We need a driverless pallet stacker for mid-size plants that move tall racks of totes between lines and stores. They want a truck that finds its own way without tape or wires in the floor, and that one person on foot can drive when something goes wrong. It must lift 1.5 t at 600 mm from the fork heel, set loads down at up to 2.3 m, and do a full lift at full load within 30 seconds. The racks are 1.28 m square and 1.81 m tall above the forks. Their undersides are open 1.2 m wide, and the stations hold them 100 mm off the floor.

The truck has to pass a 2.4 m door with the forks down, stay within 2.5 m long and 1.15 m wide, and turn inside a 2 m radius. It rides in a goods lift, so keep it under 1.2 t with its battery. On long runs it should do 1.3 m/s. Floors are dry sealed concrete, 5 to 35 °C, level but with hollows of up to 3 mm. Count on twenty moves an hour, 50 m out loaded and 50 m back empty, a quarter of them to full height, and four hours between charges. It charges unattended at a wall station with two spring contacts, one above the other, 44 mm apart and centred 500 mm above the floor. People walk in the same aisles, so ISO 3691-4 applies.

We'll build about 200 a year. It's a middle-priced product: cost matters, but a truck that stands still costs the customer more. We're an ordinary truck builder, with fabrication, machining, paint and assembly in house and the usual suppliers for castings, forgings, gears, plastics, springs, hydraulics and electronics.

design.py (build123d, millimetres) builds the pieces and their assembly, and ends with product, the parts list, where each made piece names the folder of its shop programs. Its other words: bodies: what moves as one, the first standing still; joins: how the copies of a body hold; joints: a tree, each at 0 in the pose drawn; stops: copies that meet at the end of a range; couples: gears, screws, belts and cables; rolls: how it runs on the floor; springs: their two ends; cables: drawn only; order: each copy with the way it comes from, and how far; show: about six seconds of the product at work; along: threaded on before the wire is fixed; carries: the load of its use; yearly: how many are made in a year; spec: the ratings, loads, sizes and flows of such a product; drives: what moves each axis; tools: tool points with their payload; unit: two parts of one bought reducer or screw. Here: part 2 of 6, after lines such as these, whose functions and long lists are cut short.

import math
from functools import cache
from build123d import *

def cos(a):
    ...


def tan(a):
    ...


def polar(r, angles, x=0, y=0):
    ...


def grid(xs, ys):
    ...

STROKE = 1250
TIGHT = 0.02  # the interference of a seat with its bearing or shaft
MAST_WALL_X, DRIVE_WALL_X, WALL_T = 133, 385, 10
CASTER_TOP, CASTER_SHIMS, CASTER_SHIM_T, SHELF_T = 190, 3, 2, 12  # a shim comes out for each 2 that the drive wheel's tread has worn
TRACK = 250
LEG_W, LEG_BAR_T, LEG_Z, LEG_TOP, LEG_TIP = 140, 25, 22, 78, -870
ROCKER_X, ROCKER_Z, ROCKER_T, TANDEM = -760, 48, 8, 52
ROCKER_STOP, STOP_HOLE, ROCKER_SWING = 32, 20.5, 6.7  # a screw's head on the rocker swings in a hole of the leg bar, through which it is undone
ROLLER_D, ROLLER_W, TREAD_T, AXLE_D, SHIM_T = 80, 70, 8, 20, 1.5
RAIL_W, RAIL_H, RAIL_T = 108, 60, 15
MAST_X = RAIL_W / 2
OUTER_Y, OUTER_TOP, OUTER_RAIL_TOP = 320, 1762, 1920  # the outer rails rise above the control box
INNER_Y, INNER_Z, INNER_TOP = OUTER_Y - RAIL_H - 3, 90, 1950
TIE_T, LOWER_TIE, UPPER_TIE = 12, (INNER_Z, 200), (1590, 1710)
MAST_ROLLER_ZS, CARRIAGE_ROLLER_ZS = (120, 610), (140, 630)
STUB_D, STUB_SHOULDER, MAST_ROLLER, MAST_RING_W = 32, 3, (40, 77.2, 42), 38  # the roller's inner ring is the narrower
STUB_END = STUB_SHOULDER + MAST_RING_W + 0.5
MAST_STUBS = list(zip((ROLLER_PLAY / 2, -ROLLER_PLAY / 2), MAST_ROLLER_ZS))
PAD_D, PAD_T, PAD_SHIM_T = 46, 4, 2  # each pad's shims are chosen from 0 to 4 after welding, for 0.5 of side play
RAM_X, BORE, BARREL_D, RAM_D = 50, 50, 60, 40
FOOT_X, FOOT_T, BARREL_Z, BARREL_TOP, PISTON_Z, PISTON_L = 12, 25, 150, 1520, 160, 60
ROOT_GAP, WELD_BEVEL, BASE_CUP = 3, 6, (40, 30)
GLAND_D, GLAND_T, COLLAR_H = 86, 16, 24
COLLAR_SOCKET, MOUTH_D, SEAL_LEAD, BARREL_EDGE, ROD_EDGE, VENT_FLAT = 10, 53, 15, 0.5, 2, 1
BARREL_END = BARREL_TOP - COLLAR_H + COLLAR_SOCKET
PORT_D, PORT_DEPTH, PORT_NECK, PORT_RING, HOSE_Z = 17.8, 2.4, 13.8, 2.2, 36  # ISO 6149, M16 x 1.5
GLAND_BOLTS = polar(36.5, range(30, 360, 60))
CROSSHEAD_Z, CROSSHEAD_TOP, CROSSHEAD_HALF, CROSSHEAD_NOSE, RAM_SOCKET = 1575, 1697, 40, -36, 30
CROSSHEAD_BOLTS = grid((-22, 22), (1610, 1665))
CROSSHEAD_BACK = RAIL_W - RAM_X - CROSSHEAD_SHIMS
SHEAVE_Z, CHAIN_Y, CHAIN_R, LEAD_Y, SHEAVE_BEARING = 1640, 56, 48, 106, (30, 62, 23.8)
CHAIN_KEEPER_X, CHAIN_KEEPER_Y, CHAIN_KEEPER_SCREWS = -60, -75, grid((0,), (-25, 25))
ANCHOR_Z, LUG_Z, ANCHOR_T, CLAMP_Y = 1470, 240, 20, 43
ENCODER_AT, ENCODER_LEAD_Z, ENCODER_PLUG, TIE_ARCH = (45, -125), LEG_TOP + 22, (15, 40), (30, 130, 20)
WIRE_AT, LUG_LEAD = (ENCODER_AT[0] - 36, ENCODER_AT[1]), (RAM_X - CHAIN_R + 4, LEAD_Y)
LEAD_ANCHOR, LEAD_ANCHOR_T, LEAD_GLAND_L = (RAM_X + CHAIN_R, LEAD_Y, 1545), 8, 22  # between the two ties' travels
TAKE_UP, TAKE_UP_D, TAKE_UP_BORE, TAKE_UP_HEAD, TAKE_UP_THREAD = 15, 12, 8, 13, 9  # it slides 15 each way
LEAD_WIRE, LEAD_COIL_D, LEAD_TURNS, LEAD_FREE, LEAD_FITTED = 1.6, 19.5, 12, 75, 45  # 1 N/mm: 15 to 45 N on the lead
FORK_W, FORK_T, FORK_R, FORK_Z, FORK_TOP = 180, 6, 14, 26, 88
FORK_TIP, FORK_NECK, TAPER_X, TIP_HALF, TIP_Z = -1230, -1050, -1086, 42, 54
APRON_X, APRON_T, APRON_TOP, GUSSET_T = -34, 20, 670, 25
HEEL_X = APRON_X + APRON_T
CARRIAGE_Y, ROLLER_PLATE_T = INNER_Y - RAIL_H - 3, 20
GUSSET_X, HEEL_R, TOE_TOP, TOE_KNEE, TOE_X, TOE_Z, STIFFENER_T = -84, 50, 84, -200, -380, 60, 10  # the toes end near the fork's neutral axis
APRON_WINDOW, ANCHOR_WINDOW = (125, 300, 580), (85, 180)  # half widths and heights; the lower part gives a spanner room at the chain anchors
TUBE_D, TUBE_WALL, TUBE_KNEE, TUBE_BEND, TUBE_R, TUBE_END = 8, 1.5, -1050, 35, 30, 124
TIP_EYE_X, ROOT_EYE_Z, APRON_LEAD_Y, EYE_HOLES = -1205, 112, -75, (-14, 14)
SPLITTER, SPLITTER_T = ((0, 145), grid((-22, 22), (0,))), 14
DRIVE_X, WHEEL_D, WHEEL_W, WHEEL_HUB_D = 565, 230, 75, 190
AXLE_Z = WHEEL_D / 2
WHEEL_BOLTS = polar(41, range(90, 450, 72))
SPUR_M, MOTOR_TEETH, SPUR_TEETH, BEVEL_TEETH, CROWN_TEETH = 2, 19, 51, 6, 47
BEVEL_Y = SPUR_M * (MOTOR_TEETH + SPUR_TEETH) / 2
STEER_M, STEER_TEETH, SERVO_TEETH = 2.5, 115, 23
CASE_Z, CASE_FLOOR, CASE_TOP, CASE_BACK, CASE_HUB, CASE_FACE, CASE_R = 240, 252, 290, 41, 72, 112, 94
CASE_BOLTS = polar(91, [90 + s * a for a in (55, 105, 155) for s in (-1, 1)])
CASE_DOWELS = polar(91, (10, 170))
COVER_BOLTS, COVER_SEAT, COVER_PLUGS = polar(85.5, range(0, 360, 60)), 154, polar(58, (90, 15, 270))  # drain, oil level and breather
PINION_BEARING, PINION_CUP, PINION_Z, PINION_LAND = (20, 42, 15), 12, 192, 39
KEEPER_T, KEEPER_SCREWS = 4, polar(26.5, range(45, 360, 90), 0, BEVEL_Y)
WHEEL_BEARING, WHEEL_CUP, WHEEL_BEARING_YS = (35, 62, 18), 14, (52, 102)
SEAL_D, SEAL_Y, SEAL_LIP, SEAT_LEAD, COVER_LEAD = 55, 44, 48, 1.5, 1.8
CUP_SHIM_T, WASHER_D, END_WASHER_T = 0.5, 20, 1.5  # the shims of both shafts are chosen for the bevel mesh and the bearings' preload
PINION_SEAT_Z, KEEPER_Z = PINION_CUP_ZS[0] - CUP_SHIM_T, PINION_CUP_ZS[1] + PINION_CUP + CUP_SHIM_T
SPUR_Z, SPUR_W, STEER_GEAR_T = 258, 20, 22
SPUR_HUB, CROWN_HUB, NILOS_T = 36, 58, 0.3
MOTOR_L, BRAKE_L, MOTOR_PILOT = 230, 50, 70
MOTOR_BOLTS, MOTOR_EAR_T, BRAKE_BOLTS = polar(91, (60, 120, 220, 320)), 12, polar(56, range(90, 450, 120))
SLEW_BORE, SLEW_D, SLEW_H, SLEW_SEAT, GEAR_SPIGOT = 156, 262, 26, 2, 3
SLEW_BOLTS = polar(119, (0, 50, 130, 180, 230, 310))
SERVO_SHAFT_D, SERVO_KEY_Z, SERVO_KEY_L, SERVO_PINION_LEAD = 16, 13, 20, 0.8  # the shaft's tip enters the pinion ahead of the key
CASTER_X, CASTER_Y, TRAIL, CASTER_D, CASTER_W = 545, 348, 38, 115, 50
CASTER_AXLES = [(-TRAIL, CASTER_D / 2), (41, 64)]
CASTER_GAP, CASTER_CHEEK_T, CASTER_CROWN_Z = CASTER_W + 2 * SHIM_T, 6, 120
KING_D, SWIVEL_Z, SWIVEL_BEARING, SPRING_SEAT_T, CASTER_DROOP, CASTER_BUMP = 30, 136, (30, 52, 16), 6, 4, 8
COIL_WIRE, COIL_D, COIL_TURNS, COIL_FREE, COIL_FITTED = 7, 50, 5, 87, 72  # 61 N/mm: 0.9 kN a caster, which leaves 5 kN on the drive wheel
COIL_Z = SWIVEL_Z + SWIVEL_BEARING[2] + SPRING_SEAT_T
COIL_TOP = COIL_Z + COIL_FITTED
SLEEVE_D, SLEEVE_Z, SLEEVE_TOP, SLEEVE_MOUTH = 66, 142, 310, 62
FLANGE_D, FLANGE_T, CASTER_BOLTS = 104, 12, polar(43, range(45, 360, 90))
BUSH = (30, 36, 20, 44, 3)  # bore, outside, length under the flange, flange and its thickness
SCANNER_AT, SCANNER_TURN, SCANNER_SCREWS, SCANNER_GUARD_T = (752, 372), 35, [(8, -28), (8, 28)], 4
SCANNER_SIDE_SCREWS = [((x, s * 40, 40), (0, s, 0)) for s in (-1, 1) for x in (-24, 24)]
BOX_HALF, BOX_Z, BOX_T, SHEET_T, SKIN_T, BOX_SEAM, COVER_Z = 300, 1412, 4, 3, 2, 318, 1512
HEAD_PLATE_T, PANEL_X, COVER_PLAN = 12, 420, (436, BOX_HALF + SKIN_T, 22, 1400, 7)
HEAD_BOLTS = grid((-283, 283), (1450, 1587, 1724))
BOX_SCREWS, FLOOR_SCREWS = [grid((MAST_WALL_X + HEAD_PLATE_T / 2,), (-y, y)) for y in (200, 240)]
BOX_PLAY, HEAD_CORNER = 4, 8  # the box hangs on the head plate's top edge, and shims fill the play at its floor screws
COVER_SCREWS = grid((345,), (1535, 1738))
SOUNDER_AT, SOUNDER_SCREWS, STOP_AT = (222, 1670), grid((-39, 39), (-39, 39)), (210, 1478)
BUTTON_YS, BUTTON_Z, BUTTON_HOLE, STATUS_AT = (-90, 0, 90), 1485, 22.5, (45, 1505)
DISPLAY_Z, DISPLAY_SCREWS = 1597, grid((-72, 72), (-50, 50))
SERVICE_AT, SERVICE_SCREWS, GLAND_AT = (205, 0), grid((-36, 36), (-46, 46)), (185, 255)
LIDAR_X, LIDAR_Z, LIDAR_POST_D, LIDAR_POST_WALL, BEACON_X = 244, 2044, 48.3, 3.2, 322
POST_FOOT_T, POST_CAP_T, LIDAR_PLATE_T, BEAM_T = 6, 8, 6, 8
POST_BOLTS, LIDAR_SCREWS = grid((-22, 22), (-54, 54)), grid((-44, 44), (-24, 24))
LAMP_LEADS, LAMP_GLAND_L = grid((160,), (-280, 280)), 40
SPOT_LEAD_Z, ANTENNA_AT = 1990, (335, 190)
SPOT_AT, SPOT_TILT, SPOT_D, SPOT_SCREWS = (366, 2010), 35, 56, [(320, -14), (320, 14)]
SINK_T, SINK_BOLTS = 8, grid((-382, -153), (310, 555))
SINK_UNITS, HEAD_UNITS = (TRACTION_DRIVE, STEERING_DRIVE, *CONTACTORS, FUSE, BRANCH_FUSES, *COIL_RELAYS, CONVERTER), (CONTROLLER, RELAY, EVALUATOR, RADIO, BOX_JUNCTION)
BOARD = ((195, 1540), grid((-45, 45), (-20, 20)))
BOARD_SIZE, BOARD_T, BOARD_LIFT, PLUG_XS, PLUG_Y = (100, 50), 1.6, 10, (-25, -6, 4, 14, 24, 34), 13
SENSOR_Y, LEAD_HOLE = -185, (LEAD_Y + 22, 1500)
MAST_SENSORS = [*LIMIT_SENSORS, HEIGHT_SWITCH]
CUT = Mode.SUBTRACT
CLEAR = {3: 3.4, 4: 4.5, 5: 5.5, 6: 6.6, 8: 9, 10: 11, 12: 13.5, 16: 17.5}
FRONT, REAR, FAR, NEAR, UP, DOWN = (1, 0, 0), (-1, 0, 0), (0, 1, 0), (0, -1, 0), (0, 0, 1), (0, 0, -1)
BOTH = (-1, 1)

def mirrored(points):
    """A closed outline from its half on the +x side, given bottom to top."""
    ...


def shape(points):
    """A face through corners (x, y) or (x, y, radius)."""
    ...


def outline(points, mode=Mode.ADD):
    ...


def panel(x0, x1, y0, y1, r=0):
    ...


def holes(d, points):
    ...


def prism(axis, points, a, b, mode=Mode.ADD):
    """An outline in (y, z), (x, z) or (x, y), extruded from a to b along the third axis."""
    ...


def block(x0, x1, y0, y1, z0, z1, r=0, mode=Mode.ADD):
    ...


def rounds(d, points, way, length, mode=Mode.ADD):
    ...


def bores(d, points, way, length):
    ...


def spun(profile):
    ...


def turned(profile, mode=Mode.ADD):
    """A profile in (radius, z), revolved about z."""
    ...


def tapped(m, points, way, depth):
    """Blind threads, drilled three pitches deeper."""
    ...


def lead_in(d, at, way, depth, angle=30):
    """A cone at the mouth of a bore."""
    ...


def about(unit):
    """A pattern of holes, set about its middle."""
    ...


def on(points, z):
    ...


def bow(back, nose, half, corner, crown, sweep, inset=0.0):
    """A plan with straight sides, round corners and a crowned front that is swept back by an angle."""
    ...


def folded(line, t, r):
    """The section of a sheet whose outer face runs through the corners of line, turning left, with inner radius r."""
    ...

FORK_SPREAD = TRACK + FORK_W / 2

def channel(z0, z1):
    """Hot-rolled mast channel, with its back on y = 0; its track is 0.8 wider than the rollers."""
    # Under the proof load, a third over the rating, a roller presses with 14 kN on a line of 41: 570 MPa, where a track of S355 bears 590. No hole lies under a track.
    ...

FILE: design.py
@cache
def make_scanner():
    with BuildPart() as part:
        block(-40, 40, -40, 40, 0, 55, 8)
        chamfer(part.edges().group_by(Axis.Z)[-1], 3)
        turned([(0, 55), (24, 55), (29, 88), (29, 93, 2), (0, 93)])
        bores(5, SCANNER_SCREWS, UP, 12)
        for at, way in SCANNER_SIDE_SCREWS:
            bores(4, [at], -Vector(way), 8)
    return part.part


# ---------------------------------------------------------------- inner mast, carriage and forks


@cache
def make_inner_rail():
    """The near one."""
    with BuildPart() as part:
        channel(INNER_Z, INNER_TOP)
        bores(STUB_D, [(x, 0, z) for x, z in MAST_STUBS], FAR, RAIL_T)
    return part.part


@cache
def make_inner_rail_far():
    return mirror(make_inner_rail(), Plane.YZ)


@cache
def make_top_plate():
    with BuildPart() as part:
        prism("z", [(0, -INNER_Y, 4), (RAIL_W + 2, -INNER_Y, 12), (148, -205, 30), (148, 205, 30), (RAIL_W + 2, INNER_Y, 12), (0, INNER_Y, 4)], 0, 25)
    return part.part


@cache
def make_lower_tie():
    """Its arch comes down over the height encoder's plug and lead."""
    half, top, r = TIE_ARCH
    with BuildPart() as part:
        with BuildSketch():
            outline(panel(8 - INNER_Y, INNER_Y - 8, *LOWER_TIE, 6))
            outline(panel(ENCODER_AT[1] - half, ENCODER_AT[1] + half, 0, top, r), CUT)
        extrude(amount=TIE_T)
    return part.part


@cache
def make_upper_tie():
    with BuildPart() as part:
        block(8 - INNER_Y, INNER_Y - 8, *UPPER_TIE, 0, TIE_T, 6)
        bores(CLEAR[10], CROSSHEAD_BOLTS, UP, TIE_T)
    return part.part


def clip_groove(r, root, z, width):
    """Profile points of a DIN 471 groove in a shaft of radius r."""
    return [(r, z), (root / 2, z), (root / 2, z + width), (r, z + width)]


@cache
def make_roller_stub():
    spigot, journal = STUB_D / 2 - 0.1, (MAST_ROLLER[0] + TIGHT) / 2
    with BuildPart() as part:
        turned([(0, -11), (spigot - 1, -11), (spigot, -10), (spigot, 0), (24, 0), (24, STUB_SHOULDER), (journal, STUB_SHOULDER),
                (journal, STUB_END - 0.8), (journal - 0.8, STUB_END), (0, STUB_END)])
        bores(12, [(0, 0, STUB_END)], DOWN, STUB_END + 11)
    return part.part


@cache
def make_thrust_pad():
    """It and its shims keep the roller on its stub."""
    r = PAD_D / 2
    with BuildPart() as part:
        turned([(0, -16), (5.5, -16), (6.04, -15), (6.04, 0), (r, 0), (r, PAD_T - 1), (r - 1, PAD_T), (0, PAD_T)])
    return part.part


LEDGE_Z, FORK_INSIDE = FORK_TOP - FORK_T - FORK_R, FORK_W / 2 - FORK_T


@cache
def make_apron():
    """Forks, stiffeners and gussets butt on its face; its arches follow the forks' insides and pass over the legs."""
    edge, (half, sill, head), (neck, foot) = FORK_SPREAD + GUSSET_T, APRON_WINDOW, ANCHOR_WINDOW
    with BuildPart() as part:
        with BuildSketch():
            outline(mirrored([(edge, FORK_Z), (edge, APRON_TOP, 20)]))
            outline(mirrored([(neck, foot, 20), (neck, sill, 10), (half, sill, 20), (half, head, 30)]), CUT)
            arch = [(FORK_INSIDE - STIFFENER_T, FORK_Z), (FORK_INSIDE - STIFFENER_T, LEDGE_Z), (FORK_INSIDE, LEDGE_Z), (FORK_INSIDE, FORK_TOP - FORK_T, FORK_R)]
            with Locations(*grid((-TRACK, TRACK), (0,))):
                outline(mirrored(arch), CUT)
            holes(4, grid(EYE_HOLES, (ROOT_EYE_Z,)) + about(SPLITTER))
            holes(20, [(APRON_LEAD_Y, ROOT_EYE_Z)])
        extrude(amount=APRON_T)
    return part.part


@cache
def make_fork_gusset():
    """Its toe, welded all round without a stop, takes the moment out of the fork by degrees: at rated load 160 MPa in the heel, which is ground smooth, and 90 in the fork's top."""
    low, high = FORK_Z + 5, TOE_TOP
    with BuildPart() as part:
        prism("z", [(APRON_X, low), (APRON_X, 430), (APRON_X - 6, 430), (GUSSET_X, 205, 60), (GUSSET_X, high, HEEL_R), (TOE_KNEE, high, 200), (TOE_X, TOE_Z + 6, 5), (TOE_X, TOE_Z - 6, 5), (TOE_KNEE, low, 200)], 0, GUSSET_T)
    return part.part


@cache
def make_fork():
    half = FORK_W / 2
    with BuildPart() as part:
        prism("x", folded([(half, FORK_Z), (half, FORK_TOP), (-half, FORK_TOP), (-half, FORK_Z)], FORK_T, FORK_R), FORK_NECK, APRON_X)
        block(ROCKER_X - 100, ROCKER_X + 100, -40, 40, FORK_TOP - FORK_T, FORK_TOP, 15, CUT)
    return part.part


NOSE_SIDE = [(FORK_NECK, FORK_W / 2), (TAPER_X, FORK_W / 2), (FORK_TIP, TIP_HALF)]
NOSE_PLAN = folded([*NOSE_SIDE, *((x, -y) for x, y in reversed(NOSE_SIDE))], FORK_T, FORK_R)


@cache
def make_fork_tip():
    with BuildPart() as part:
        with BuildSketch():
            outline(NOSE_PLAN[:len(NOSE_PLAN) // 2])
            holes(4, grid((TIP_EYE_X,), EYE_HOLES))
        extrude(amount=FORK_T)
    return part.part


@cache
def make_fork_nose():
    """Carries the fork's flanges on round the tip, tapering in width and depth;"""
    top, drop = FORK_TOP - FORK_T, TIP_Z - FORK_Z
    with BuildPart() as part:
        prism("z", NOSE_PLAN, FORK_Z, top)
        for s in BOTH:
            root, tip = (Vector(x, s * y, FORK_Z) for x, y in NOSE_SIDE[1:])
            flank = Plane(root, x_dir=tip - root, z_dir=(tip - root).cross(Vector(UP)))
            extrude(flank * shape([(15, 0), (200, 0), (200, drop), (125, drop)]), amount=60, both=True, mode=CUT)
        block(FORK_TIP, FORK_TIP + FORK_T, -7, 7, top - 15, top, mode=CUT)
    return part.part


@cache
def make_fork_stiffener():
    with BuildPart() as part:
        prism("z", [(-900, LEDGE_Z - 18), (-760, FORK_Z), (APRON_X, FORK_Z), (APRON_X, LEDGE_Z), (-900, LEDGE_Z)], 0, STIFFENER_T)
    return part.part


TUBE_Y = TRACK - FORK_INSIDE + FORK_R - math.sqrt(FORK_R * (FORK_R - TUBE_D))
TUBE_Z, TUBE_TIP = LEDGE_Z + TUBE_D / 2, polar(TUBE_END, [180 - TUBE_BEND], TUBE_KNEE)[0]


@cache
def make_cable_tube():
    """Holds a photocell's lead in the fork's corner, on the stiffener and behind its face, and leads it into the nose."""
    with BuildPart() as part:
        with BuildLine() as way:
            FilletPolyline((HEEL_X, 0), (TUBE_KNEE, 0), TUBE_TIP, radius=TUBE_R)
        with BuildSketch(Plane.YZ.offset(HEEL_X)):
            Circle(TUBE_D / 2)
            Circle(TUBE_D / 2 - TUBE_WALL, mode=CUT)
        sweep(path=way.line)
    return part.part


@cache
def make_roller_plate():
    with BuildPart() as part:
        with BuildSketch():
            outline([(HEEL_X, INNER_Z), (95, INNER_Z, 25), (95, APRON_TOP - 5, 25), (HEEL_X, APRON_TOP - 5)])
            holes(STUB_D, grid((MAST_X,), CARRIAGE_ROLLER_ZS))
        extrude(amount=ROLLER_PLATE_T)
    return part.part


@cache
def make_chain_lug():
    """Its tongue spans the apron's window, so that no weld runs within 25 of an anchor."""
    end, tongue = CARRIAGE_Y - ROLLER_PLATE_T, ANCHOR_WINDOW[0] - 0.25
    half = [(APRON_X, tongue), (HEEL_X, tongue), (HEEL_X, end), (22, end), (22, 36, 6), (2, 26, 6)]
    with BuildPart() as part:
        with BuildSketch():
            outline([*half, *((x, -y, *r) for x, y, *r in reversed(half))])
            holes(CLEAR[16], grid((RAM_X - CHAIN_R,), (-CHAIN_Y, CHAIN_Y)))
            holes(TAKE_UP_D + 0.5, [LUG_LEAD])
        extrude(amount=ANCHOR_T)
        tapped(4, [(*WIRE_AT, 0)], UP, 10)
    return part.part


TAKE_UP_FOOT, TAKE_UP_CLIP = -LEAD_FITTED - TAKE_UP_HEAD, ANCHOR_T + TAKE_UP


def take_up_section():
    r, bore, neck, top = TAKE_UP_D / 2, TAKE_UP_BORE / 2, LEAD_COIL_D / 2 - LEAD_WIRE - 0.65, TAKE_UP_CLIP + 4
    return [(bore, TAKE_UP_FOOT), (10.5, TAKE_UP_FOOT), (11, TAKE_UP_FOOT + 0.5), (11, -LEAD_FITTED), (neck, -LEAD_FITTED), (neck, -TAKE_UP), (r, -TAKE_UP),
            *clip_groove(r, 11.5, TAKE_UP_CLIP - 0.05, 1.1), (r, top - 0.5), (r - 0.5, top), (bore, top)]


@cache
def make_take_up():
    """Slides in the chain lug, whose underside is z = 0. The fork sensors' lead runs through it to a gland, M12 x 1.5, in its foot, and its spring keeps that lead taut."""
    core, depth = 10.5, TAKE_UP_THREAD + 4.5
    with BuildPart() as part:
        turned(take_up_section())
        bores(12, [(0, 0, TAKE_UP_FOOT)], UP, TAKE_UP_THREAD)
        turned([(0, TAKE_UP_FOOT), (core / 2, TAKE_UP_FOOT), (core / 2, TAKE_UP_FOOT + depth), (0, TAKE_UP_FOOT + depth + core / 2 / tan(59))], CUT)
    return part.part


@cache
def make_lead_spring():
    return sleeve(LEAD_COIL_D - 2 * LEAD_WIRE, LEAD_COIL_D, LEAD_FITTED)


# ---------------------------------------------------------------- cylinder and crosshead

GLAND_Z = PISTON_Z + PISTON_L + STROKE


@cache
def make_barrel():
    """Honed tube with no hole in its wall for the seal to cross; its mouth is countersunk."""
    with BuildPart() as part:
        rounds(BARREL_D, [(0, 0, BARREL_Z)], UP, BARREL_END - BARREL_Z)
        bores(BORE, [(0, 0, BARREL_Z)], UP, BARREL_END - BARREL_Z)
        lead_in(BORE, (0, 0, BARREL_END), DOWN, BARREL_EDGE, 45)
    return part.part


@cache
def make_cylinder_base():
    """The port is M16 x 1.5, ISO 6149, with the cone for its O-ring. Its bevel and the barrel's end make a groove, which is welded through onto the plug.
    Its cup lets the oil under the piston when it is home, and swells with the barrel, which eases the weld."""
    low, r, plug, root = LEG_TOP - FOOT_T, BARREL_D / 2, BORE / 2 - 0.05, BORE / 2 + 0.5
    groove = [(r, BARREL_Z - ROOT_GAP - WELD_BEVEL), (root, BARREL_Z - ROOT_GAP), (root, BARREL_Z)]
    with BuildPart() as part:
        turned([(0, low), (14, low), (15, low + 1), (15, LEG_TOP), (r, LEG_TOP), *groove, (plug, BARREL_Z), (plug, PISTON_Z - 1), (plug - 1, PISTON_Z), (0, PISTON_Z)])
        bores(14.5, [(0, 0, low)], UP, PISTON_Z - low)
        throat = PORT_D / 2 - PORT_DEPTH * tan(SEAL_LEAD)
        turned([(0, low), (PORT_D / 2, low), (throat, low + PORT_DEPTH), (8, low + PORT_DEPTH + throat - 8), (8, low + 16), (0, low + 16)], CUT)
        turned([(0, PISTON_Z - BASE_CUP[1]), (BASE_CUP[0] / 2, PISTON_Z - BASE_CUP[1], 3), (BASE_CUP[0] / 2, PISTON_Z), (0, PISTON_Z)], CUT)
    return part.part


@cache
def make_cylinder_collar():
    """Its cone leads the piston seal into the barrel; the vent above the cone lies where the bore is wider than the seal."""
    socket, throat, mouth = BARREL_D / 2 + 0.03, BORE / 2 + 0.05, MOUTH_D / 2
    cone = COLLAR_SOCKET + 0.5 + (mouth - throat) / tan(SEAL_LEAD)
    with BuildPart() as part:
        turned([(socket + 0.5, 0), (GLAND_D / 2 - 1, 0), (GLAND_D / 2, 1), (GLAND_D / 2, COLLAR_H), (mouth, COLLAR_H), (mouth, cone), (throat, COLLAR_SOCKET + 0.5), (throat, COLLAR_SOCKET),
                (socket, COLLAR_SOCKET), (socket, 0.5)])
        bores(6, GLAND_BOLTS, UP, COLLAR_H)
        bores(3, [(0, 0, COLLAR_H - 4)], FRONT, GLAND_D)
    return part.part


@cache
def make_cylinder_gland():
    """A flat along its plug lets the room above the piston breathe."""
    low, bore, plug = GLAND_Z - BARREL_TOP, RAM_D / 2 + 0.05, BORE / 2 - 0.1
    with BuildPart() as part:
        turned([(bore, low), (plug - 1, low), (plug, low + 1), (plug, 0), (GLAND_D / 2, 0), (GLAND_D / 2, GLAND_T - 1), (GLAND_D / 2 - 1, GLAND_T), (25, GLAND_T), (25, GLAND_T - 7), (bore, GLAND_T - 7)])
        bores(CLEAR[6], GLAND_BOLTS, UP, GLAND_T)
        block(plug - VENT_FLAT, BORE, -BORE, BORE, low, -5, mode=CUT)
    return part.part


@cache
def make_piston():
    """The seal is stretched over the low lip at its foot."""
    r, lip, top = BORE / 2 - 0.15, 23, PISTON_L
    with BuildPart() as part:
        turned([(0, 0), (lip - 1, 0), (lip, 1), (lip, 10), (21, 10), (21, 17), (r, 17), *clip_groove(r, 47, 30, 15), (r, top), (6.5, top), (6.5, top + 4), (8, top + 4), (8, top + 22.5), (6.5, top + 24), (0, top + 24)])
    return part.part


@cache
def make_piston_rod():
    """Its chamfer leads into the wiper."""
    low = PISTON_Z + PISTON_L
    with BuildPart() as part:
        rounds(RAM_D, [(0, 0, low)], UP, CROSSHEAD_Z + RAM_SOCKET - low)
        chamfer(part.edges().filter_by(GeomType.CIRCLE), ROD_EDGE)
        tapped(16, [(0, 0, low)], UP, 30)
    return part.part


@cache
def make_crosshead():
    with BuildPart() as part:
        block(CROSSHEAD_NOSE, CROSSHEAD_BACK, -CROSSHEAD_HALF, CROSSHEAD_HALF, CROSSHEAD_Z, CROSSHEAD_TOP)
        bores(RAM_D + 0.1, [(0, 0, CROSSHEAD_Z)], UP, RAM_SOCKET)
        bores(SHEAVE_BEARING[0] + 0.05, [(0, -CROSSHEAD_HALF, SHEAVE_Z)], FAR, 2 * CROSSHEAD_HALF)
        tapped(10, [(CROSSHEAD_BACK, y, z) for y, z in CROSSHEAD_BOLTS], REAR, 18)
        bores(8, [(CROSSHEAD_NOSE, 0, CROSSHEAD_Z + RAM_SOCKET / 2)], FRONT, 30)
        bores(8, [(0, 0, CROSSHEAD_TOP)], DOWN, CROSSHEAD_TOP - SHEAVE_Z)
        tapped(6, on(CHAIN_KEEPER_SCREWS, CROSSHEAD_TOP), DOWN, 12)
    return part.part


@cache
def make_crosshead_shim():
    with BuildPart() as part:
        with BuildSketch():
            outline(panel(-CROSSHEAD_HALF, CROSSHEAD_HALF, UPPER_TIE[0], CROSSHEAD_TOP, 4))
            holes(CLEAR[10], CROSSHEAD_BOLTS)
        extrude(amount=1)
    return part.part


SHEAVE_SEAT = CHAIN_Y - 12
SHEAVE_CLIP = SHEAVE_SEAT + SHEAVE_BEARING[2]
LEAD_SHEAVE = (73.5, 116)
LEAD_CLIP = LEAD_SHEAVE[1] + 4.3


@cache
def make_sheave_axle():
    r, a, b = SHEAVE_BEARING[0] / 2, -SHEAVE_CLIP - 6, LEAD_CLIP + 5.7
    with BuildPart() as part:
        turned([(0, a), (r - 1, a), (r, a + 1), *clip_groove(r, 28.6, -SHEAVE_CLIP - 1.6, 1.6), *clip_groove(r, 28.6, SHEAVE_CLIP, 1.6),
                *clip_groove(r, 28.6, LEAD_CLIP, 1.6), (r, b - 1), (r - 1, b), (0, b)])
    return part.part


@cache
def make_chain_sheave():
    seat, width, tread = (SHEAVE_BEARING[1] - TIGHT) / 2, SHEAVE_BEARING[2], CHAIN_R - 6
    with BuildPart() as part:
        turned([(seat + 0.5, -3), (51, -3), (51, 1), (tread, 1), (tread, 23), (51, 23), (51, 27), (28, 27), (28, width), (seat, width), (seat, -2.5)])
    return part.part


@cache
def make_lead_sheave():
    a, b = LEAD_SHEAVE
    with BuildPart() as part:
        turned([(15.1, a), (24, a), (24, LEAD_Y - 10), (53, LEAD_Y - 10), (53, LEAD_Y - 5), (CHAIN_R - 4, LEAD_Y - 5), (CHAIN_R - 4, LEAD_Y + 5), (53, LEAD_Y + 5), (53, b), (15.1, b)])
    return part.part


@cache
def make_chain_keeper():
    """Passes 6 from the sheaves' flanges, half a chain's depth: a slack chain can't climb off."""
    top = CROSSHEAD_TOP + SHEET_T
    with BuildPart() as part:
        prism("y", folded([(CROSSHEAD_BACK - 1, top), (CHAIN_KEEPER_X, top), (CHAIN_KEEPER_X, SHEAVE_Z - 10)], SHEET_T, 4), CHAIN_KEEPER_Y, LEAD_SHEAVE[1])
        bores(CLEAR[6], on(CHAIN_KEEPER_SCREWS, top), DOWN, SHEET_T)
    return part.part


@cache
def make_head_plate():
    """Its cut corners clear the box's welds."""
    low, high, half, c = BOX_Z + BOX_T + BOX_PLAY, OUTER_TOP - BOX_T, BOX_HALF - BOX_T - BOX_PLAY / 2, HEAD_CORNER
    with BuildPart() as part:
        with BuildSketch():
            outline(mirrored([(half - c, low), (half, low + c), (half, high - c), (half - c, high)]))
            holes(CLEAR[10], HEAD_BOLTS)
            holes(16, [LEAD_HOLE])
            holes(12.5, MAST_SENSORS)
            holes(4, [p for unit in HEAD_UNITS for p in about(unit)])
            holes(3, about(BOARD))
        extrude(amount=HEAD_PLATE_T)
        tapped(5, [(y, high, HEAD_PLATE_T / 2) for _, y in BOX_SCREWS], NEAR, 11)
        tapped(5, [(y, low, HEAD_PLATE_T / 2) for _, y in FLOOR_SCREWS], FAR, 11)
    return part.part


@cache
def make_lead_anchor():
    """Holds the fork sensors' lead, in a gland M12 x 1.5, plumb under its sheave and clear of the mast's ties."""
    back = MAST_WALL_X - LEAD_ANCHOR[0]
    with BuildPart() as part:
        with BuildSketch():
            outline([(-12, -12, 8), (8, -12, 8), (back, -3), (back, 21), (-12, 12, 8)])
            holes(12, [(0, 0)])
        extrude(amount=LEAD_ANCHOR_T)
    return part.part


@cache
def make_anchor_plate():
    back = MAST_WALL_X - RAM_X
    with BuildPart() as part:
        with BuildSketch():
            outline([(0, -95, 10), (back, -95), (back, 95), (0, 95, 10)])
            holes(BARREL_D + 0.1, [(0, 0)])
            holes(CLEAR[16], grid((CHAIN_R,), (-CHAIN_Y, CHAIN_Y)))
        extrude(amount=ANCHOR_T)
        tapped(8, [(0, s * CLAMP_Y, ANCHOR_T / 2) for s in BOTH], FRONT, 17)
    return part.part


@cache
def make_anchor_gusset():
    top = ANCHOR_Z + ANCHOR_T
    with BuildPart() as part:
        prism("z", [(70, top), (MAST_WALL_X, top), (MAST_WALL_X, top + 80), (MAST_WALL_X - 10, top + 80), (70, top + 10)], 0, WALL_T)
    return part.part


@cache
def make_barrel_clamp():
    with BuildPart() as part:
        with BuildSketch():
            Circle(BARREL_D / 2 + 10)
            outline(panel(-16, 0, -CLAMP_Y - 10, CLAMP_Y + 10))
            outline(panel(-1, 60, -60, 60), CUT)
            holes(BARREL_D + 0.1, [(0, 0)])
        extrude(amount=ANCHOR_T)
        bores(CLEAR[8], [(0, s * CLAMP_Y, ANCHOR_T / 2) for s in BOTH], REAR, 16)
    return part.part


# ---------------------------------------------------------------- control box

BOX_INNER = BOX_HALF - BOX_T
PANEL_LINE = [(BOX_SEAM, -BOX_HALF), (398, -BOX_HALF), (PANEL_X, -120), (PANEL_X, 120), (398, BOX_HALF), (BOX_SEAM, BOX_HALF)]


@cache
def make_box_cheek():
    with BuildPart() as part:
        with BuildSketch():
            outline([(MAST_WALL_X, BOX_Z), (BOX_SEAM, BOX_Z), (BOX_SEAM, COVER_Z + 1), (370, COVER_Z + 1), (370, OUTER_TOP), (MAST_WALL_X, OUTER_TOP)])
            holes(76, [SOUNDER_AT])
            holes(4, about((SOUNDER_AT, SOUNDER_SCREWS)) + COVER_SCREWS)
            holes(BUTTON_HOLE, [STOP_AT])
        extrude(amount=BOX_T)
    return part.part


@cache
def make_box_floor():
    nose = PANEL_X - SKIN_T
    with BuildPart() as part:
        with BuildSketch():
            outline([(MAST_WALL_X, -BOX_INNER), (396, -BOX_INNER, 5), (nose, -119), (nose, 119), (396, BOX_INNER, 5), (MAST_WALL_X, BOX_INNER)])
            outline(panel(SERVICE_AT[0] - 26, SERVICE_AT[0] + 26, -36, 36, 6), CUT)
            holes(4, about((SERVICE_AT, SERVICE_SCREWS)))
            holes(CLEAR[5], FLOOR_SCREWS)
            holes(BUTTON_HOLE, [GLAND_AT])
            holes(16.5, LAMP_LEADS)
            with Locations(*grid(range(290, 371, 20), (-150, 150))):
                SlotOverall(80, 5, rotation=90, mode=CUT)
        extrude(amount=BOX_T)
    return part.part


@cache
def make_box_roof():
    with BuildPart() as part:
        with BuildSketch():
            outline(bow(MAST_WALL_X, *COVER_PLAN, SKIN_T + 0.3))
            for s in BOTH:
                outline(panel(MAST_WALL_X, 370, s * BOX_INNER, s * 310), CUT)
            holes(24, [(LIDAR_X, 0)])
            holes(BUTTON_HOLE, [(BEACON_X, 0), ANTENNA_AT])
            holes(CLEAR[6], about(((LIDAR_X, 0), POST_BOLTS)))
            holes(CLEAR[5], BOX_SCREWS)
        extrude(amount=BOX_T)
    return part.part


@cache
def make_roof_beam():
    """Carries the lidar post from cheek to cheek."""
    with BuildPart() as part:
        with BuildSketch():
            Rectangle(90, 2 * BOX_INNER)
            holes(30, [(0, 0)])
            holes(6, POST_BOLTS)
        extrude(amount=BEAM_T)
    return part.part

@cache
def make_button_panel():
    with BuildPart() as part:
        prism("z", folded(PANEL_LINE, SKIN_T, SKIN_T), BOX_Z, 1680)
        prism("x", mirrored([(310, BOX_Z), (310, COVER_Z), (270, COVER_Z), (230, 1555), (105, 1555), (105, 1680, 10)]), 300, 430, Mode.INTERSECT)
        bores(BUTTON_HOLE, [(PANEL_X, y, BUTTON_Z) for y in BUTTON_YS], REAR, SKIN_T)
        bores(8.5, [(PANEL_X, *STATUS_AT)], REAR, SKIN_T)
        prism("x", panel(-65, 65, DISPLAY_Z - 43, DISPLAY_Z + 43, 3), PANEL_X - SKIN_T, PANEL_X, CUT)
        bores(CLEAR[3], [(PANEL_X, y, DISPLAY_Z + z) for y, z in DISPLAY_SCREWS], REAR, SKIN_T)
    return part.part


@cache
def make_box_cover():
    with BuildPart() as part:
        prism("z", bow(BOX_SEAM, *COVER_PLAN), COVER_Z, OUTER_TOP)
        prism("z", bow(BOX_SEAM - 1, *COVER_PLAN, SKIN_T), COVER_Z, OUTER_TOP, CUT)
        prism("x", mirrored([(250, COVER_Z), (100, 1536, 22), (84, 1658, 18)]), 380, 450, CUT)
        bores(CLEAR[4], [(x, -310, z) for x, z in COVER_SCREWS], FAR, 620)
    return part.part


@cache
def make_service_plate():
    with BuildPart() as part:
        with BuildSketch():
            RectangleRounded(90, 110, 6)
            holes(CLEAR[4], SERVICE_SCREWS)
        extrude(amount=SHEET_T)
    return part.part


POST_CAP_Z = LIDAR_Z - LIDAR_PLATE_T - POST_CAP_T


@cache
def make_lidar_post():
    length = POST_CAP_Z - OUTER_TOP - POST_FOOT_T
    with BuildPart() as part:
        with BuildSketch():
            Circle(LIDAR_POST_D / 2)
            Circle(LIDAR_POST_D / 2 - LIDAR_POST_WALL, mode=CUT)
        extrude(amount=length)
        bores(8, [(0, 0, SPOT_LEAD_Z - OUTER_TOP - POST_FOOT_T)], FRONT, LIDAR_POST_D)
    return part.part


@cache
def make_post_foot():
    with BuildPart() as part:
        with BuildSketch():
            RectangleRounded(68, 132, 8)
            holes(24, [(0, 0)])
            holes(CLEAR[6], POST_BOLTS)
        extrude(amount=POST_FOOT_T)
    return part.part


@cache
def make_post_cap():
    with BuildPart() as part:
        with BuildSketch():
            RectangleRounded(114, 72, 8)
            holes(24, [(0, 0)])
            holes(6.6, LIDAR_SCREWS)
        extrude(amount=POST_CAP_T)
    return part.part


@cache
def make_lidar_plate():
    with BuildPart() as part:
        with BuildSketch():
            outline([(-92, -60, 12), (62, -60, 12), (90, -34, 6), (90, 34, 6), (62, 60, 12), (-92, 60, 12)])
            outline(panel(-80, -62, -22, 22, 6), CUT)
            holes(24, [(0, 0)])
            holes(6.6, LIDAR_SCREWS)
            holes(5, [(x - LIDAR_X, y) for x, y in SPOT_SCREWS])
        extrude(amount=LIDAR_PLATE_T)
    return part.part


@cache
def make_spot_bracket():
    top, half = LIDAR_Z - LIDAR_PLATE_T, SPOT_D / 2 + 2 + SHEET_T
    x, z = SPOT_AT
    with BuildPart() as part:
        prism("x", folded([(half, z - 14), (half, top), (-half, top), (-half, z - 14)], SHEET_T, SHEET_T), 306, x + 13)
        prism("y", [(334, top), (334, z + 13, 4), (x + 13, z + 13, 12), (x + 13, z - 14, 12), (306, z - 14, 6), (306, top)], -half, half, Mode.INTERSECT)
        bores(CLEAR[6], [(x, -half, z)], FAR, 2 * half)
        bores(CLEAR[5], on(SPOT_SCREWS, top), DOWN, SHEET_T)
    return part.part


@cache
def make_driver_board():
    with BuildPart() as part:
        with BuildSketch():
            Rectangle(*BOARD_SIZE)
            holes(3.2, BOARD[1])
        extrude(amount=BOARD_T)
    return part.part


@cache
def make_drive_sink():
    with BuildPart() as part:
        with BuildSketch():
            outline(panel(-394, -141, 296, 758, 8))
            holes(CLEAR[6], SINK_BOLTS)
            holes(5, [p for unit in SINK_UNITS for p in about(unit)])
        extrude(amount=SINK_T)
    return part.part


# ---------------------------------------------------------------- wheels


def roller_hub(d, w):
    """A hub for two 6204 bearings, flush with its ends."""
    r, h, seat = d / 2 - TREAD_T, w / 2, (47 - TIGHT) / 2
    with BuildPart() as part:
        turned([(24, -h), (r - 0.5, -h), (r, 0.5 - h), (r, h - 0.5), (r - 0.5, h), (24, h), (seat, h - 0.5), (seat, h - 14), (20.5, h - 14), (20.5, 14 - h), (seat, 14 - h), (seat, 0.5 - h)])
    return part.part


def tread(d, bore, w, edge):
    """Polyurethane, cast onto its hub by the wheel's maker."""
    r, h = bore / 2, w / 2
    with BuildPart() as part:
        turned([(r, -h), (d / 2 - edge, -h), (d / 2, edge - h), (d / 2, h - edge), (d / 2 - edge, h), (r, h)])
    return part.part


def pin(d, length, lead=1):
    r, h = d / 2, length / 2
    turned([(0, -h), (r - lead, -h), (r, lead - h), (r, h - lead), (r - lead, h), (0, h)])


@cache
def make_roller_hub():
    return roller_hub(ROLLER_D, ROLLER_W)


@cache
def make_roller_tread():
    return tread(ROLLER_D, ROLLER_D - 2 * TREAD_T, ROLLER_W, 2)


ROCKER_HALF = ROLLER_W / 2 + SHIM_T + ROCKER_T


@cache
def make_roller_axle():
    with BuildPart() as part:
        pin(AXLE_D, 2 * ROCKER_HALF)
    return part.part


@cache
def make_rocker_plate():
    drop = ROLLER_D / 2 - ROCKER_Z
    with BuildPart() as part:
        with BuildSketch():
            outline(mirrored([(TANDEM + 21, drop - 20, 18), (TANDEM + 21, drop + 20, 16), (0, 22, 100)]))
            holes(AXLE_D + 0.1, [(0, 0)])
            holes(8, [(ROCKER_STOP, 0)])
            holes(AXLE_D - 0.04, grid((-TANDEM, TANDEM), (drop,)))
        extrude(amount=ROCKER_T)
    return part.part


@cache
def make_rocker_pin():
    with BuildPart() as part:
        pin(AXLE_D - 0.04, LEG_W)
    return part.part


@cache
def make_caster_hub():
    return roller_hub(CASTER_D, CASTER_W)


@cache
def make_caster_tread():
    return tread(CASTER_D, CASTER_D - 2 * TREAD_T, CASTER_W, 3)


@cache
def make_caster_axle():
    with BuildPart() as part:
        pin(AXLE_D, CASTER_GAP)
        for s in BOTH:
            tapped(10, [(0, 0, s * CASTER_GAP / 2)], (0, 0, -s), 17)
    return part.part


@cache
def make_caster_cheek():
    with BuildPart() as part:
        with BuildSketch():
            outline([(-56, 38, 8), (14, 46, 20), (48, 30, 18), (72, 72, 18), (34, 96, 20), (16, CASTER_CROWN_Z), (-56, CASTER_CROWN_Z)])
            holes(CLEAR[10], CASTER_AXLES)
            holes(10, [(-42, 84), (-42, 104)])
        extrude(amount=CASTER_CHEEK_T)
    return part.part


@cache
def make_caster_crown():
    half = CASTER_GAP / 2 + CASTER_CHEEK_T
    with BuildPart() as part:
        with BuildSketch():
            outline([(-56, -half), (28, -half, 12), (28, half, 12), (-56, half)])
            holes(KING_D + 0.4, [(0, 0)])
        extrude(amount=WALL_T)
    return part.part


KING_CLIP_Z = SLEEVE_TOP + BUSH[4] + CASTER_DROOP


@cache
def make_king_pin():
    r, low, seat, land, top = KING_D / 2, CASTER_CROWN_Z + 3, CASTER_CROWN_Z + WALL_T, SWIVEL_Z + SWIVEL_BEARING[2] / 2, KING_CLIP_Z + 6
    run = r - 0.03
    with BuildPart() as part:
        turned([(0, low), (r - 1, low), (r, low + 1), (r, seat), (22, seat), (22, SWIVEL_Z), (r, SWIVEL_Z), (r, land), (run, land + 1), *clip_groove(run, 28.6, KING_CLIP_Z - 0.05, 1.6),
                (run, top - 1), (run - 1, top), (0, top)])
    return part.part


@cache
def make_spring_seat():
    bore, rim, spigot = KING_D / 2 + 0.25, SLEEVE_MOUTH / 2 - 0.2, COIL_D / 2 - COIL_WIRE - 0.5
    with BuildPart() as part:
        turned([(bore, 0), (rim - 0.5, 0), (rim, 0.5), (rim, SPRING_SEAT_T - 0.5), (rim - 0.5, SPRING_SEAT_T), (spigot, SPRING_SEAT_T), (spigot, SPRING_SEAT_T + 5), (spigot - 1, SPRING_SEAT_T + 6), (bore, SPRING_SEAT_T + 6)])
    return part.part


@cache
def make_caster_spring():
    return sleeve(COIL_D - 2 * COIL_WIRE, COIL_D, COIL_FITTED)


@cache
def make_caster_housing():
    """The step in its mouth stops the spring seat; the shoulder outside bears on the flange."""
    r, mouth, room, seat, recess = SLEEVE_D / 2, SLEEVE_MOUTH / 2, COIL_D / 2 + 2, (BUSH[1] - TIGHT) / 2, BUSH[3] / 2 + 0.25
    stop, shoulder, bush = COIL_Z + CASTER_BUMP, CASTER_TOP - FLANGE_T, COIL_TOP + BUSH[4]
    with BuildPart() as part:
        turned([(mouth + 1, SLEEVE_Z), (r + 2, SLEEVE_Z), (r + 3, SLEEVE_Z + 1), (r + 3, shoulder), (r, shoulder), (r, SLEEVE_TOP - 1), (r - 1, SLEEVE_TOP), (seat + 0.5, SLEEVE_TOP), (seat, SLEEVE_TOP - 0.5),
                (seat, bush + 0.5), (seat + 0.5, bush), (recess, bush), (recess, COIL_TOP), (room, COIL_TOP), (room, stop), (mouth, stop), (mouth, SLEEVE_Z + 1)])
    return part.part


@cache
def make_caster_flange():
    with BuildPart() as part:
        with BuildSketch():
            Circle(FLANGE_D / 2)
            holes(SLEEVE_D + 0.3, [(0, 0)])
            holes(8, CASTER_BOLTS)
        extrude(amount=FLANGE_T)
    return part.part


@cache
def make_caster_shim():
    with BuildPart() as part:
        with BuildSketch():
            Circle(FLANGE_D / 2)
            holes(SLEEVE_D + 1, [(0, 0)])
            holes(CLEAR[8], CASTER_BOLTS)
        extrude(amount=CASTER_SHIM_T)
    return part.part


@cache
def make_drive_hub():
    r, h = WHEEL_HUB_D / 2, WHEEL_W / 2
    with BuildPart() as part:
        turned([(25.03, 0), (80, 0, 3), (80, -h), (r - 1, -h), (r, 1 - h), (r, h - 1), (r - 1, h), (80, h), (80, 12, 3), (25.03, 12)])
        bores(CLEAR[10], WHEEL_BOLTS, UP, 12)
    return part.part


@cache
def make_drive_tread():
    return tread(WHEEL_D, WHEEL_HUB_D, WHEEL_W, 5)


# ---------------------------------------------------------------- drive unit

BACKLASH = 0.12


def teeth(module, count):
    """An involute outline of 20 degrees, with a tooth on +x."""
    pitch = module * count / 2
    base, tip, root = pitch * cos(20), pitch + module, pitch - 1.25 * module
    start = max(base, root)

    def involute(r):
        a = math.acos(min(base / r, 1))
        return math.degrees(math.tan(a) - a)

    def flank(r, k, s):
        half = 90 / count - math.degrees(BACKLASH / 2 / pitch) + involute(pitch) - involute(max(r, base))
        return Vector(*polar(r, [k * 360 / count + s * half])[0])

    edges = []
    for k in range(count):
        for s in BOTH:
            edges.append(Edge.make_three_point_arc(*(flank(r, k, s) for r in (start, (2 * start + tip) / 3, tip))))
            if root < start:
                edges.append(Edge.make_line(flank(root, k, s), flank(start, k, s)))
        edges += [Edge.make_line(flank(tip, k, -1), flank(tip, k, 1)), Edge.make_line(flank(root, k, 1), flank(root, k + 1, -1))]
    return Face(Wire(edges))


KEYS = {15: (5, 5, 3, 2.3), 16: (5, 5, 3, 2.3), 20: (6, 6, 3.5, 2.8), 35: (10, 8, 5, 3.3)}  # DIN 6885: width, height, depth in shaft and in hub


def keyed_bore(d, z0, z1, tight=0):
    width, _, _, depth = KEYS[d]
    bores(d - tight, [(0, 0, z0)], UP, z1 - z0)
    block(0, d / 2 + depth, -width / 2, width / 2, z0, z1, mode=CUT)


def keyseat(d, z, length):
    width, _, depth, _ = KEYS[d]
    prism("x", panel(-width / 2, width / 2, z - length / 2, z + length / 2, width / 2), d / 2 - depth, d, CUT)


@cache
def parallel_key(d, length):
    width, height, depth, _ = KEYS[d]
    with BuildPart() as part:
        prism("x", panel(-width / 2, width / 2, -length / 2, length / 2, width / 2), d / 2 - depth, d / 2 - depth + height)
    return part.part


@cache
def make_motor_pinion():
    with BuildPart() as part:
        extrude(teeth(SPUR_M, MOTOR_TEETH), amount=SPUR_W + 4, dir=UP)
        keyed_bore(15, 0, SPUR_W + 4, TIGHT)
    return part.part


@cache
def make_spur_wheel():
    with BuildPart() as part:
        extrude(teeth(SPUR_M, SPUR_TEETH), amount=SPUR_W, dir=UP)
        rounds(SPUR_HUB, [(0, 0, 0)], DOWN, SPUR_Z - CASE_FLOOR)
        keyed_bore(20, CASE_FLOOR - SPUR_Z, SPUR_W)
    return part.part


@cache
def make_steering_pinion():
    """Its bore is ground to H7 and slides on the servo's h6 shaft; the key drives it, and the end screw clamps it to the shaft's shoulder."""
    with BuildPart() as part:
        extrude(teeth(STEER_M, SERVO_TEETH), amount=STEER_GEAR_T + 2, dir=UP)
        keyed_bore(SERVO_SHAFT_D, 0, STEER_GEAR_T + 2)
        lead_in(SERVO_SHAFT_D, (0, 0, STEER_GEAR_T + 2), DOWN, SERVO_PINION_LEAD, 45)
    return part.part


GEAR_BOSS = [(SLEW_BORE / 2 - 0.02, STEER_GEAR_T), (SLEW_BORE / 2 - 0.02, STEER_GEAR_T + GEAR_SPIGOT - 0.5), (SLEW_BORE / 2 - 0.5, STEER_GEAR_T + GEAR_SPIGOT)]


@cache
def make_steering_gear():
    """It also closes the gear case; its spigot centres it in the slewing bearing, and its bore centres the motor."""
    with BuildPart() as part:
        extrude(teeth(STEER_M, STEER_TEETH), amount=STEER_GEAR_T, dir=UP)
        turned([(0, STEER_GEAR_T), *GEAR_BOSS, (0, STEER_GEAR_T + GEAR_SPIGOT)])
        bores(MOTOR_PILOT + 0.04, [(0, 0)], UP, STEER_GEAR_T + GEAR_SPIGOT)
        bores(CLEAR[8], CASE_BOLTS, UP, STEER_GEAR_T)
        bores(8.05, CASE_DOWELS, UP, STEER_GEAR_T)
    return part.part


def roof(low, high, rise_low, rise_high):
    """A section that narrows from the casting's parting at x = 0, for draft."""
    return mirrored([(0, low), (150, low + rise_low), (150, high - rise_high), (0, high)])


@cache
def case_outside(stock):
    """The gear case without its rooms, with stock on the two faces that are milled."""
    with BuildPart() as tub:
        with BuildSketch(Plane.XY.offset(CASE_Z - 5)):
            Circle(102)
            with Locations((0, BEVEL_Y)):
                Circle(72)
        extrude(amount=70)
        prism("y", roof(CASE_Z - 3, CASE_TOP + 2 * stock, 4, 1.5 * stock), -150, 150, Mode.INTERSECT)
    with BuildPart() as bell:
        rounds(2 * CASE_R, [(0, 30, AXLE_Z)], FAR, 100)
        prism("z", roof(CASE_BACK, CASE_FACE + 2 * stock, 4, 1.5 * stock), 0, 300, Mode.INTERSECT)
    with BuildPart() as neck:
        prism("y", mirrored([(66, AXLE_Z + 66), (50, CASE_Z + 5)]), 30, 130)
        prism("z", roof(CASE_BACK, 104, 4, 4), 0, 300, Mode.INTERSECT)
    with BuildPart() as part:
        add([tub.part, bell.part, neck.part])
    return part.part


@cache
def case_rooms(reach):
    """The two cored rooms, running out by reach past their faces."""
    with BuildPart() as upper:
        with BuildSketch(Plane.XY.offset(CASE_FLOOR + 2)):
            Circle(74)
            with Locations((0, BEVEL_Y)):
                Circle(59)
        extrude(amount=CASE_TOP - CASE_FLOOR - 2 + reach)
        fillet(upper.edges().group_by(Axis.Z)[0], 3)
    lower = spun([(0, CASE_HUB), (41, CASE_HUB, 2), (43, 54, 4), (74, 54, 4), (74, CASE_FACE + reach), (0, CASE_FACE + reach)])
    return upper.part, Pos(0, 0, AXLE_Z) * Rot(-90, 0, 0) * lower


@cache
def make_gear_case():
    inner = WHEEL_BEARING_YS[0] - CUP_SHIM_T
    with BuildPart() as part:
        add(case_outside(0))
        add(case_rooms(1), mode=CUT)
        bores(COVER_SEAT, [(0, CASE_FACE, AXLE_Z)], NEAR, 9)
        bores(WHEEL_BEARING[1] - TIGHT, [(0, inner, AXLE_Z)], FAR, 30)
        bores(SEAL_D, [(0, SEAL_Y, AXLE_Z)], FAR, inner - SEAL_Y)
        bores(SEAL_LIP, [(0, SEAL_Y, AXLE_Z)], NEAR, 10)
        for d, y, depth in ((COVER_SEAT, CASE_FACE, COVER_LEAD), (WHEEL_BEARING[1] - TIGHT, CASE_HUB, SEAT_LEAD), (SEAL_D, inner, SEAT_LEAD)):
            lead_in(d, (0, y, AXLE_Z), NEAR, depth)
        tapped(6, [(x, CASE_FACE, AXLE_Z + z) for x, z in COVER_BOLTS], NEAR, 13)
        bores(66, [(0, BEVEL_Y, KEEPER_Z)], UP, 8)
        bores(WASHER_D + 6, [(0, 0, CASE_FLOOR - 4)], UP, 8)
        bores(PINION_BEARING[1] - TIGHT, [(0, BEVEL_Y, PINION_SEAT_Z)], UP, 65)
        bores(PINION_LAND, [(0, BEVEL_Y, PINION_SEAT_Z)], DOWN, 14)
        lead_in(PINION_BEARING[1] - TIGHT, (0, BEVEL_Y, KEEPER_Z), DOWN, SEAT_LEAD)
        tapped(4, on(KEEPER_SCREWS, KEEPER_Z), DOWN, 7)
        tapped(8, on(CASE_BOLTS, CASE_TOP), DOWN, 20)
        bores(8, on(CASE_DOWELS, CASE_TOP), DOWN, 14)
    return part.part


@cache
def make_case_cover():
    """Drawn about the wheel's axis, with z = 0 on its flange."""
    spigot, seat, mouth = COVER_SEAT / 2 - 0.03, (WHEEL_BEARING[1] - TIGHT) / 2, WHEEL_BEARING_YS[1] - CASE_FACE
    floor = mouth + WHEEL_BEARING[2] + CUP_SHIM_T
    with BuildPart() as part:
        turned([(seat + 0.5, mouth), (41, mouth), (43, -8), (spigot - 1, -8), (spigot, -7), *clip_groove(spigot, COVER_SEAT - 4, -5.4, 3.4), (spigot, 0), (CASE_R, 0), (CASE_R, 9), (CASE_R - 1, 10),
                (43, 10, 3), (40, 26, 3), (0, 26), (0, 20), (27, 20), (27, floor), (seat, floor), (seat, mouth + 0.5)])
        bores(CLEAR[6], COVER_BOLTS, UP, 10)
        bores(10, on(COVER_PLUGS, -8), UP, 18)
    return part.part


WHEEL_SHAFT_END = WHEEL_BEARING_YS[1] + WHEEL_BEARING[2] - 0.5
CROWN_KEY = (86, 28)
SEAL_LAND, WHEEL_FLANGE_T, WHEEL_FLANGE_R = 42, 16, 3


def wheel_shaft_profile(stock=0):
    """With stock on the bearing seat and the seal's land."""
    seat, land, shoulder, end = WHEEL_BEARING[0] / 2, SEAL_LAND / 2, WHEEL_BEARING_YS[0], WHEEL_SHAFT_END
    return [(0, -10), (24, -10), (25, -9), (25, 0), (55, 0), (55, WHEEL_FLANGE_T - 1), (54, WHEEL_FLANGE_T), (land + stock, WHEEL_FLANGE_T, WHEEL_FLANGE_R),
            (land + stock, shoulder - 1 - stock), (land - 1, shoulder), (seat + stock, shoulder), (seat + stock, end - 1 - stock), (seat - 1, end), (0, end)]


@cache
def make_wheel_shaft():
    """Its bearing seat is ground to k5, and the seal's land is plunge-ground, free of lead."""
    with BuildPart() as part:
        turned(wheel_shaft_profile())
        bores(10, [(x, -y) for x, y in WHEEL_BOLTS], UP, WHEEL_FLANGE_T)
        tapped(10, [(0, 0, WHEEL_SHAFT_END)], DOWN, 20)
        keyseat(35, *CROWN_KEY)
    return part.part


def sleeve(bore, outside, length, edge=0):
    with BuildPart() as part:
        turned(panel(bore / 2, outside / 2, 0, length))
        if edge:
            chamfer(part.edges().filter_by(GeomType.CIRCLE), edge)
    return part.part


PINION_SPAN = CASE_FLOOR - PINION_Z - 2 * PINION_BEARING[2]  # the two bearings stand back to back


@cache
def make_cup_spacer():
    return sleeve(36, PINION_BEARING[1] - 0.1, PINION_SPAN)


@cache
def make_cone_spacer():
    return sleeve(PINION_BEARING[0] + 0.1, 26, PINION_SPAN - CUP_SHIM_T)


@cache
def make_cup_keeper():
    """Clamps both cups, their spacer and the shims that set the pinion's depth."""
    with BuildPart() as part:
        with BuildSketch():
            with Locations((0, BEVEL_Y)):
                Circle(32.5)
            holes(PINION_LAND, [(0, BEVEL_Y)])
            holes(CLEAR[4], KEEPER_SCREWS)
        extrude(amount=KEEPER_T)
    return part.part


@cache
def make_shaft_washer():
    with BuildPart() as part:
        with BuildSketch():
            Circle(21.5)
            holes(CLEAR[10], [(0, 0)])
        extrude(amount=4)
    return part.part


@cache
def make_bevel_pinion():
    top, key_z = SPUR_Z + SPUR_W, SPUR_Z + 8
    with BuildPart() as part:
        turned([(0, 163), (9.5, 163), (14, 186), (13, 188), (13, PINION_Z - NILOS_T), (10, PINION_Z - NILOS_T), (10, top - 1), (8, top - 1), (8, top + 9), (7, top + 10), (0, top + 10)])
        keyseat(20, key_z, 18)
    return part.part


@cache
def make_crown_wheel():
    a, b, hub = WHEEL_BEARING_YS[0] + WHEEL_BEARING[2], WHEEL_BEARING_YS[1], CROWN_HUB / 2
    with BuildPart() as part:
        turned([(0, a), (hub - 1, a), (hub, a + 1), (hub, 86, 3), (46, 86), (48, 80), (70.5, 84.5), (70.5, 99), (hub, 99), (hub, b), (0, b)])
        keyed_bore(35, a, b, TIGHT)
    return part.part


@cache
def make_nilos_ring():
    """Clamped under the lower cone, on z = 0; its rim runs on the cup's face and keeps the grease in the pinion's bearings."""
    bore, rim, lip = PINION_BEARING[0] / 2 + 0.05, PINION_LAND / 2 - 0.5, PINION_BEARING[2] - PINION_CUP - 0.05
    with BuildPart() as part:
        turned([(bore, -NILOS_T), (rim, -NILOS_T), (rim, lip), (rim - NILOS_T, lip), (rim - NILOS_T, 0), (bore, 0)])
    return part.part


@cache
def make_breather():
    with BuildPart() as part:
        turned([(0, -12), (4.4, -12), (5, -11.4), (5, 0), (6.5, 0), (6.5, 9), (8, 9), (8, 16, 2), (0, 16)])
        hexagon(14, 0, 6)
        bores(4, [(0, 0, -12)], UP, 21)
        bores(2, [(0, 0, 7.5)], FAR, 7)
    return part.part


@cache
def make_slewing_inner():
    with BuildPart() as part:
        add(sleeve(SLEW_BORE, 211, SLEW_H, 0.5))
        bores(CLEAR[8], CASE_BOLTS, UP, SLEW_H)
        bores(8, MOTOR_BOLTS, UP, SLEW_H)
    return part.part


@cache
def make_slewing_outer():
    with BuildPart() as part:
        add(sleeve(211.6, SLEW_D, SLEW_H, 0.5))
        bores(8, SLEW_BOLTS, UP, SLEW_H)
    return part.part
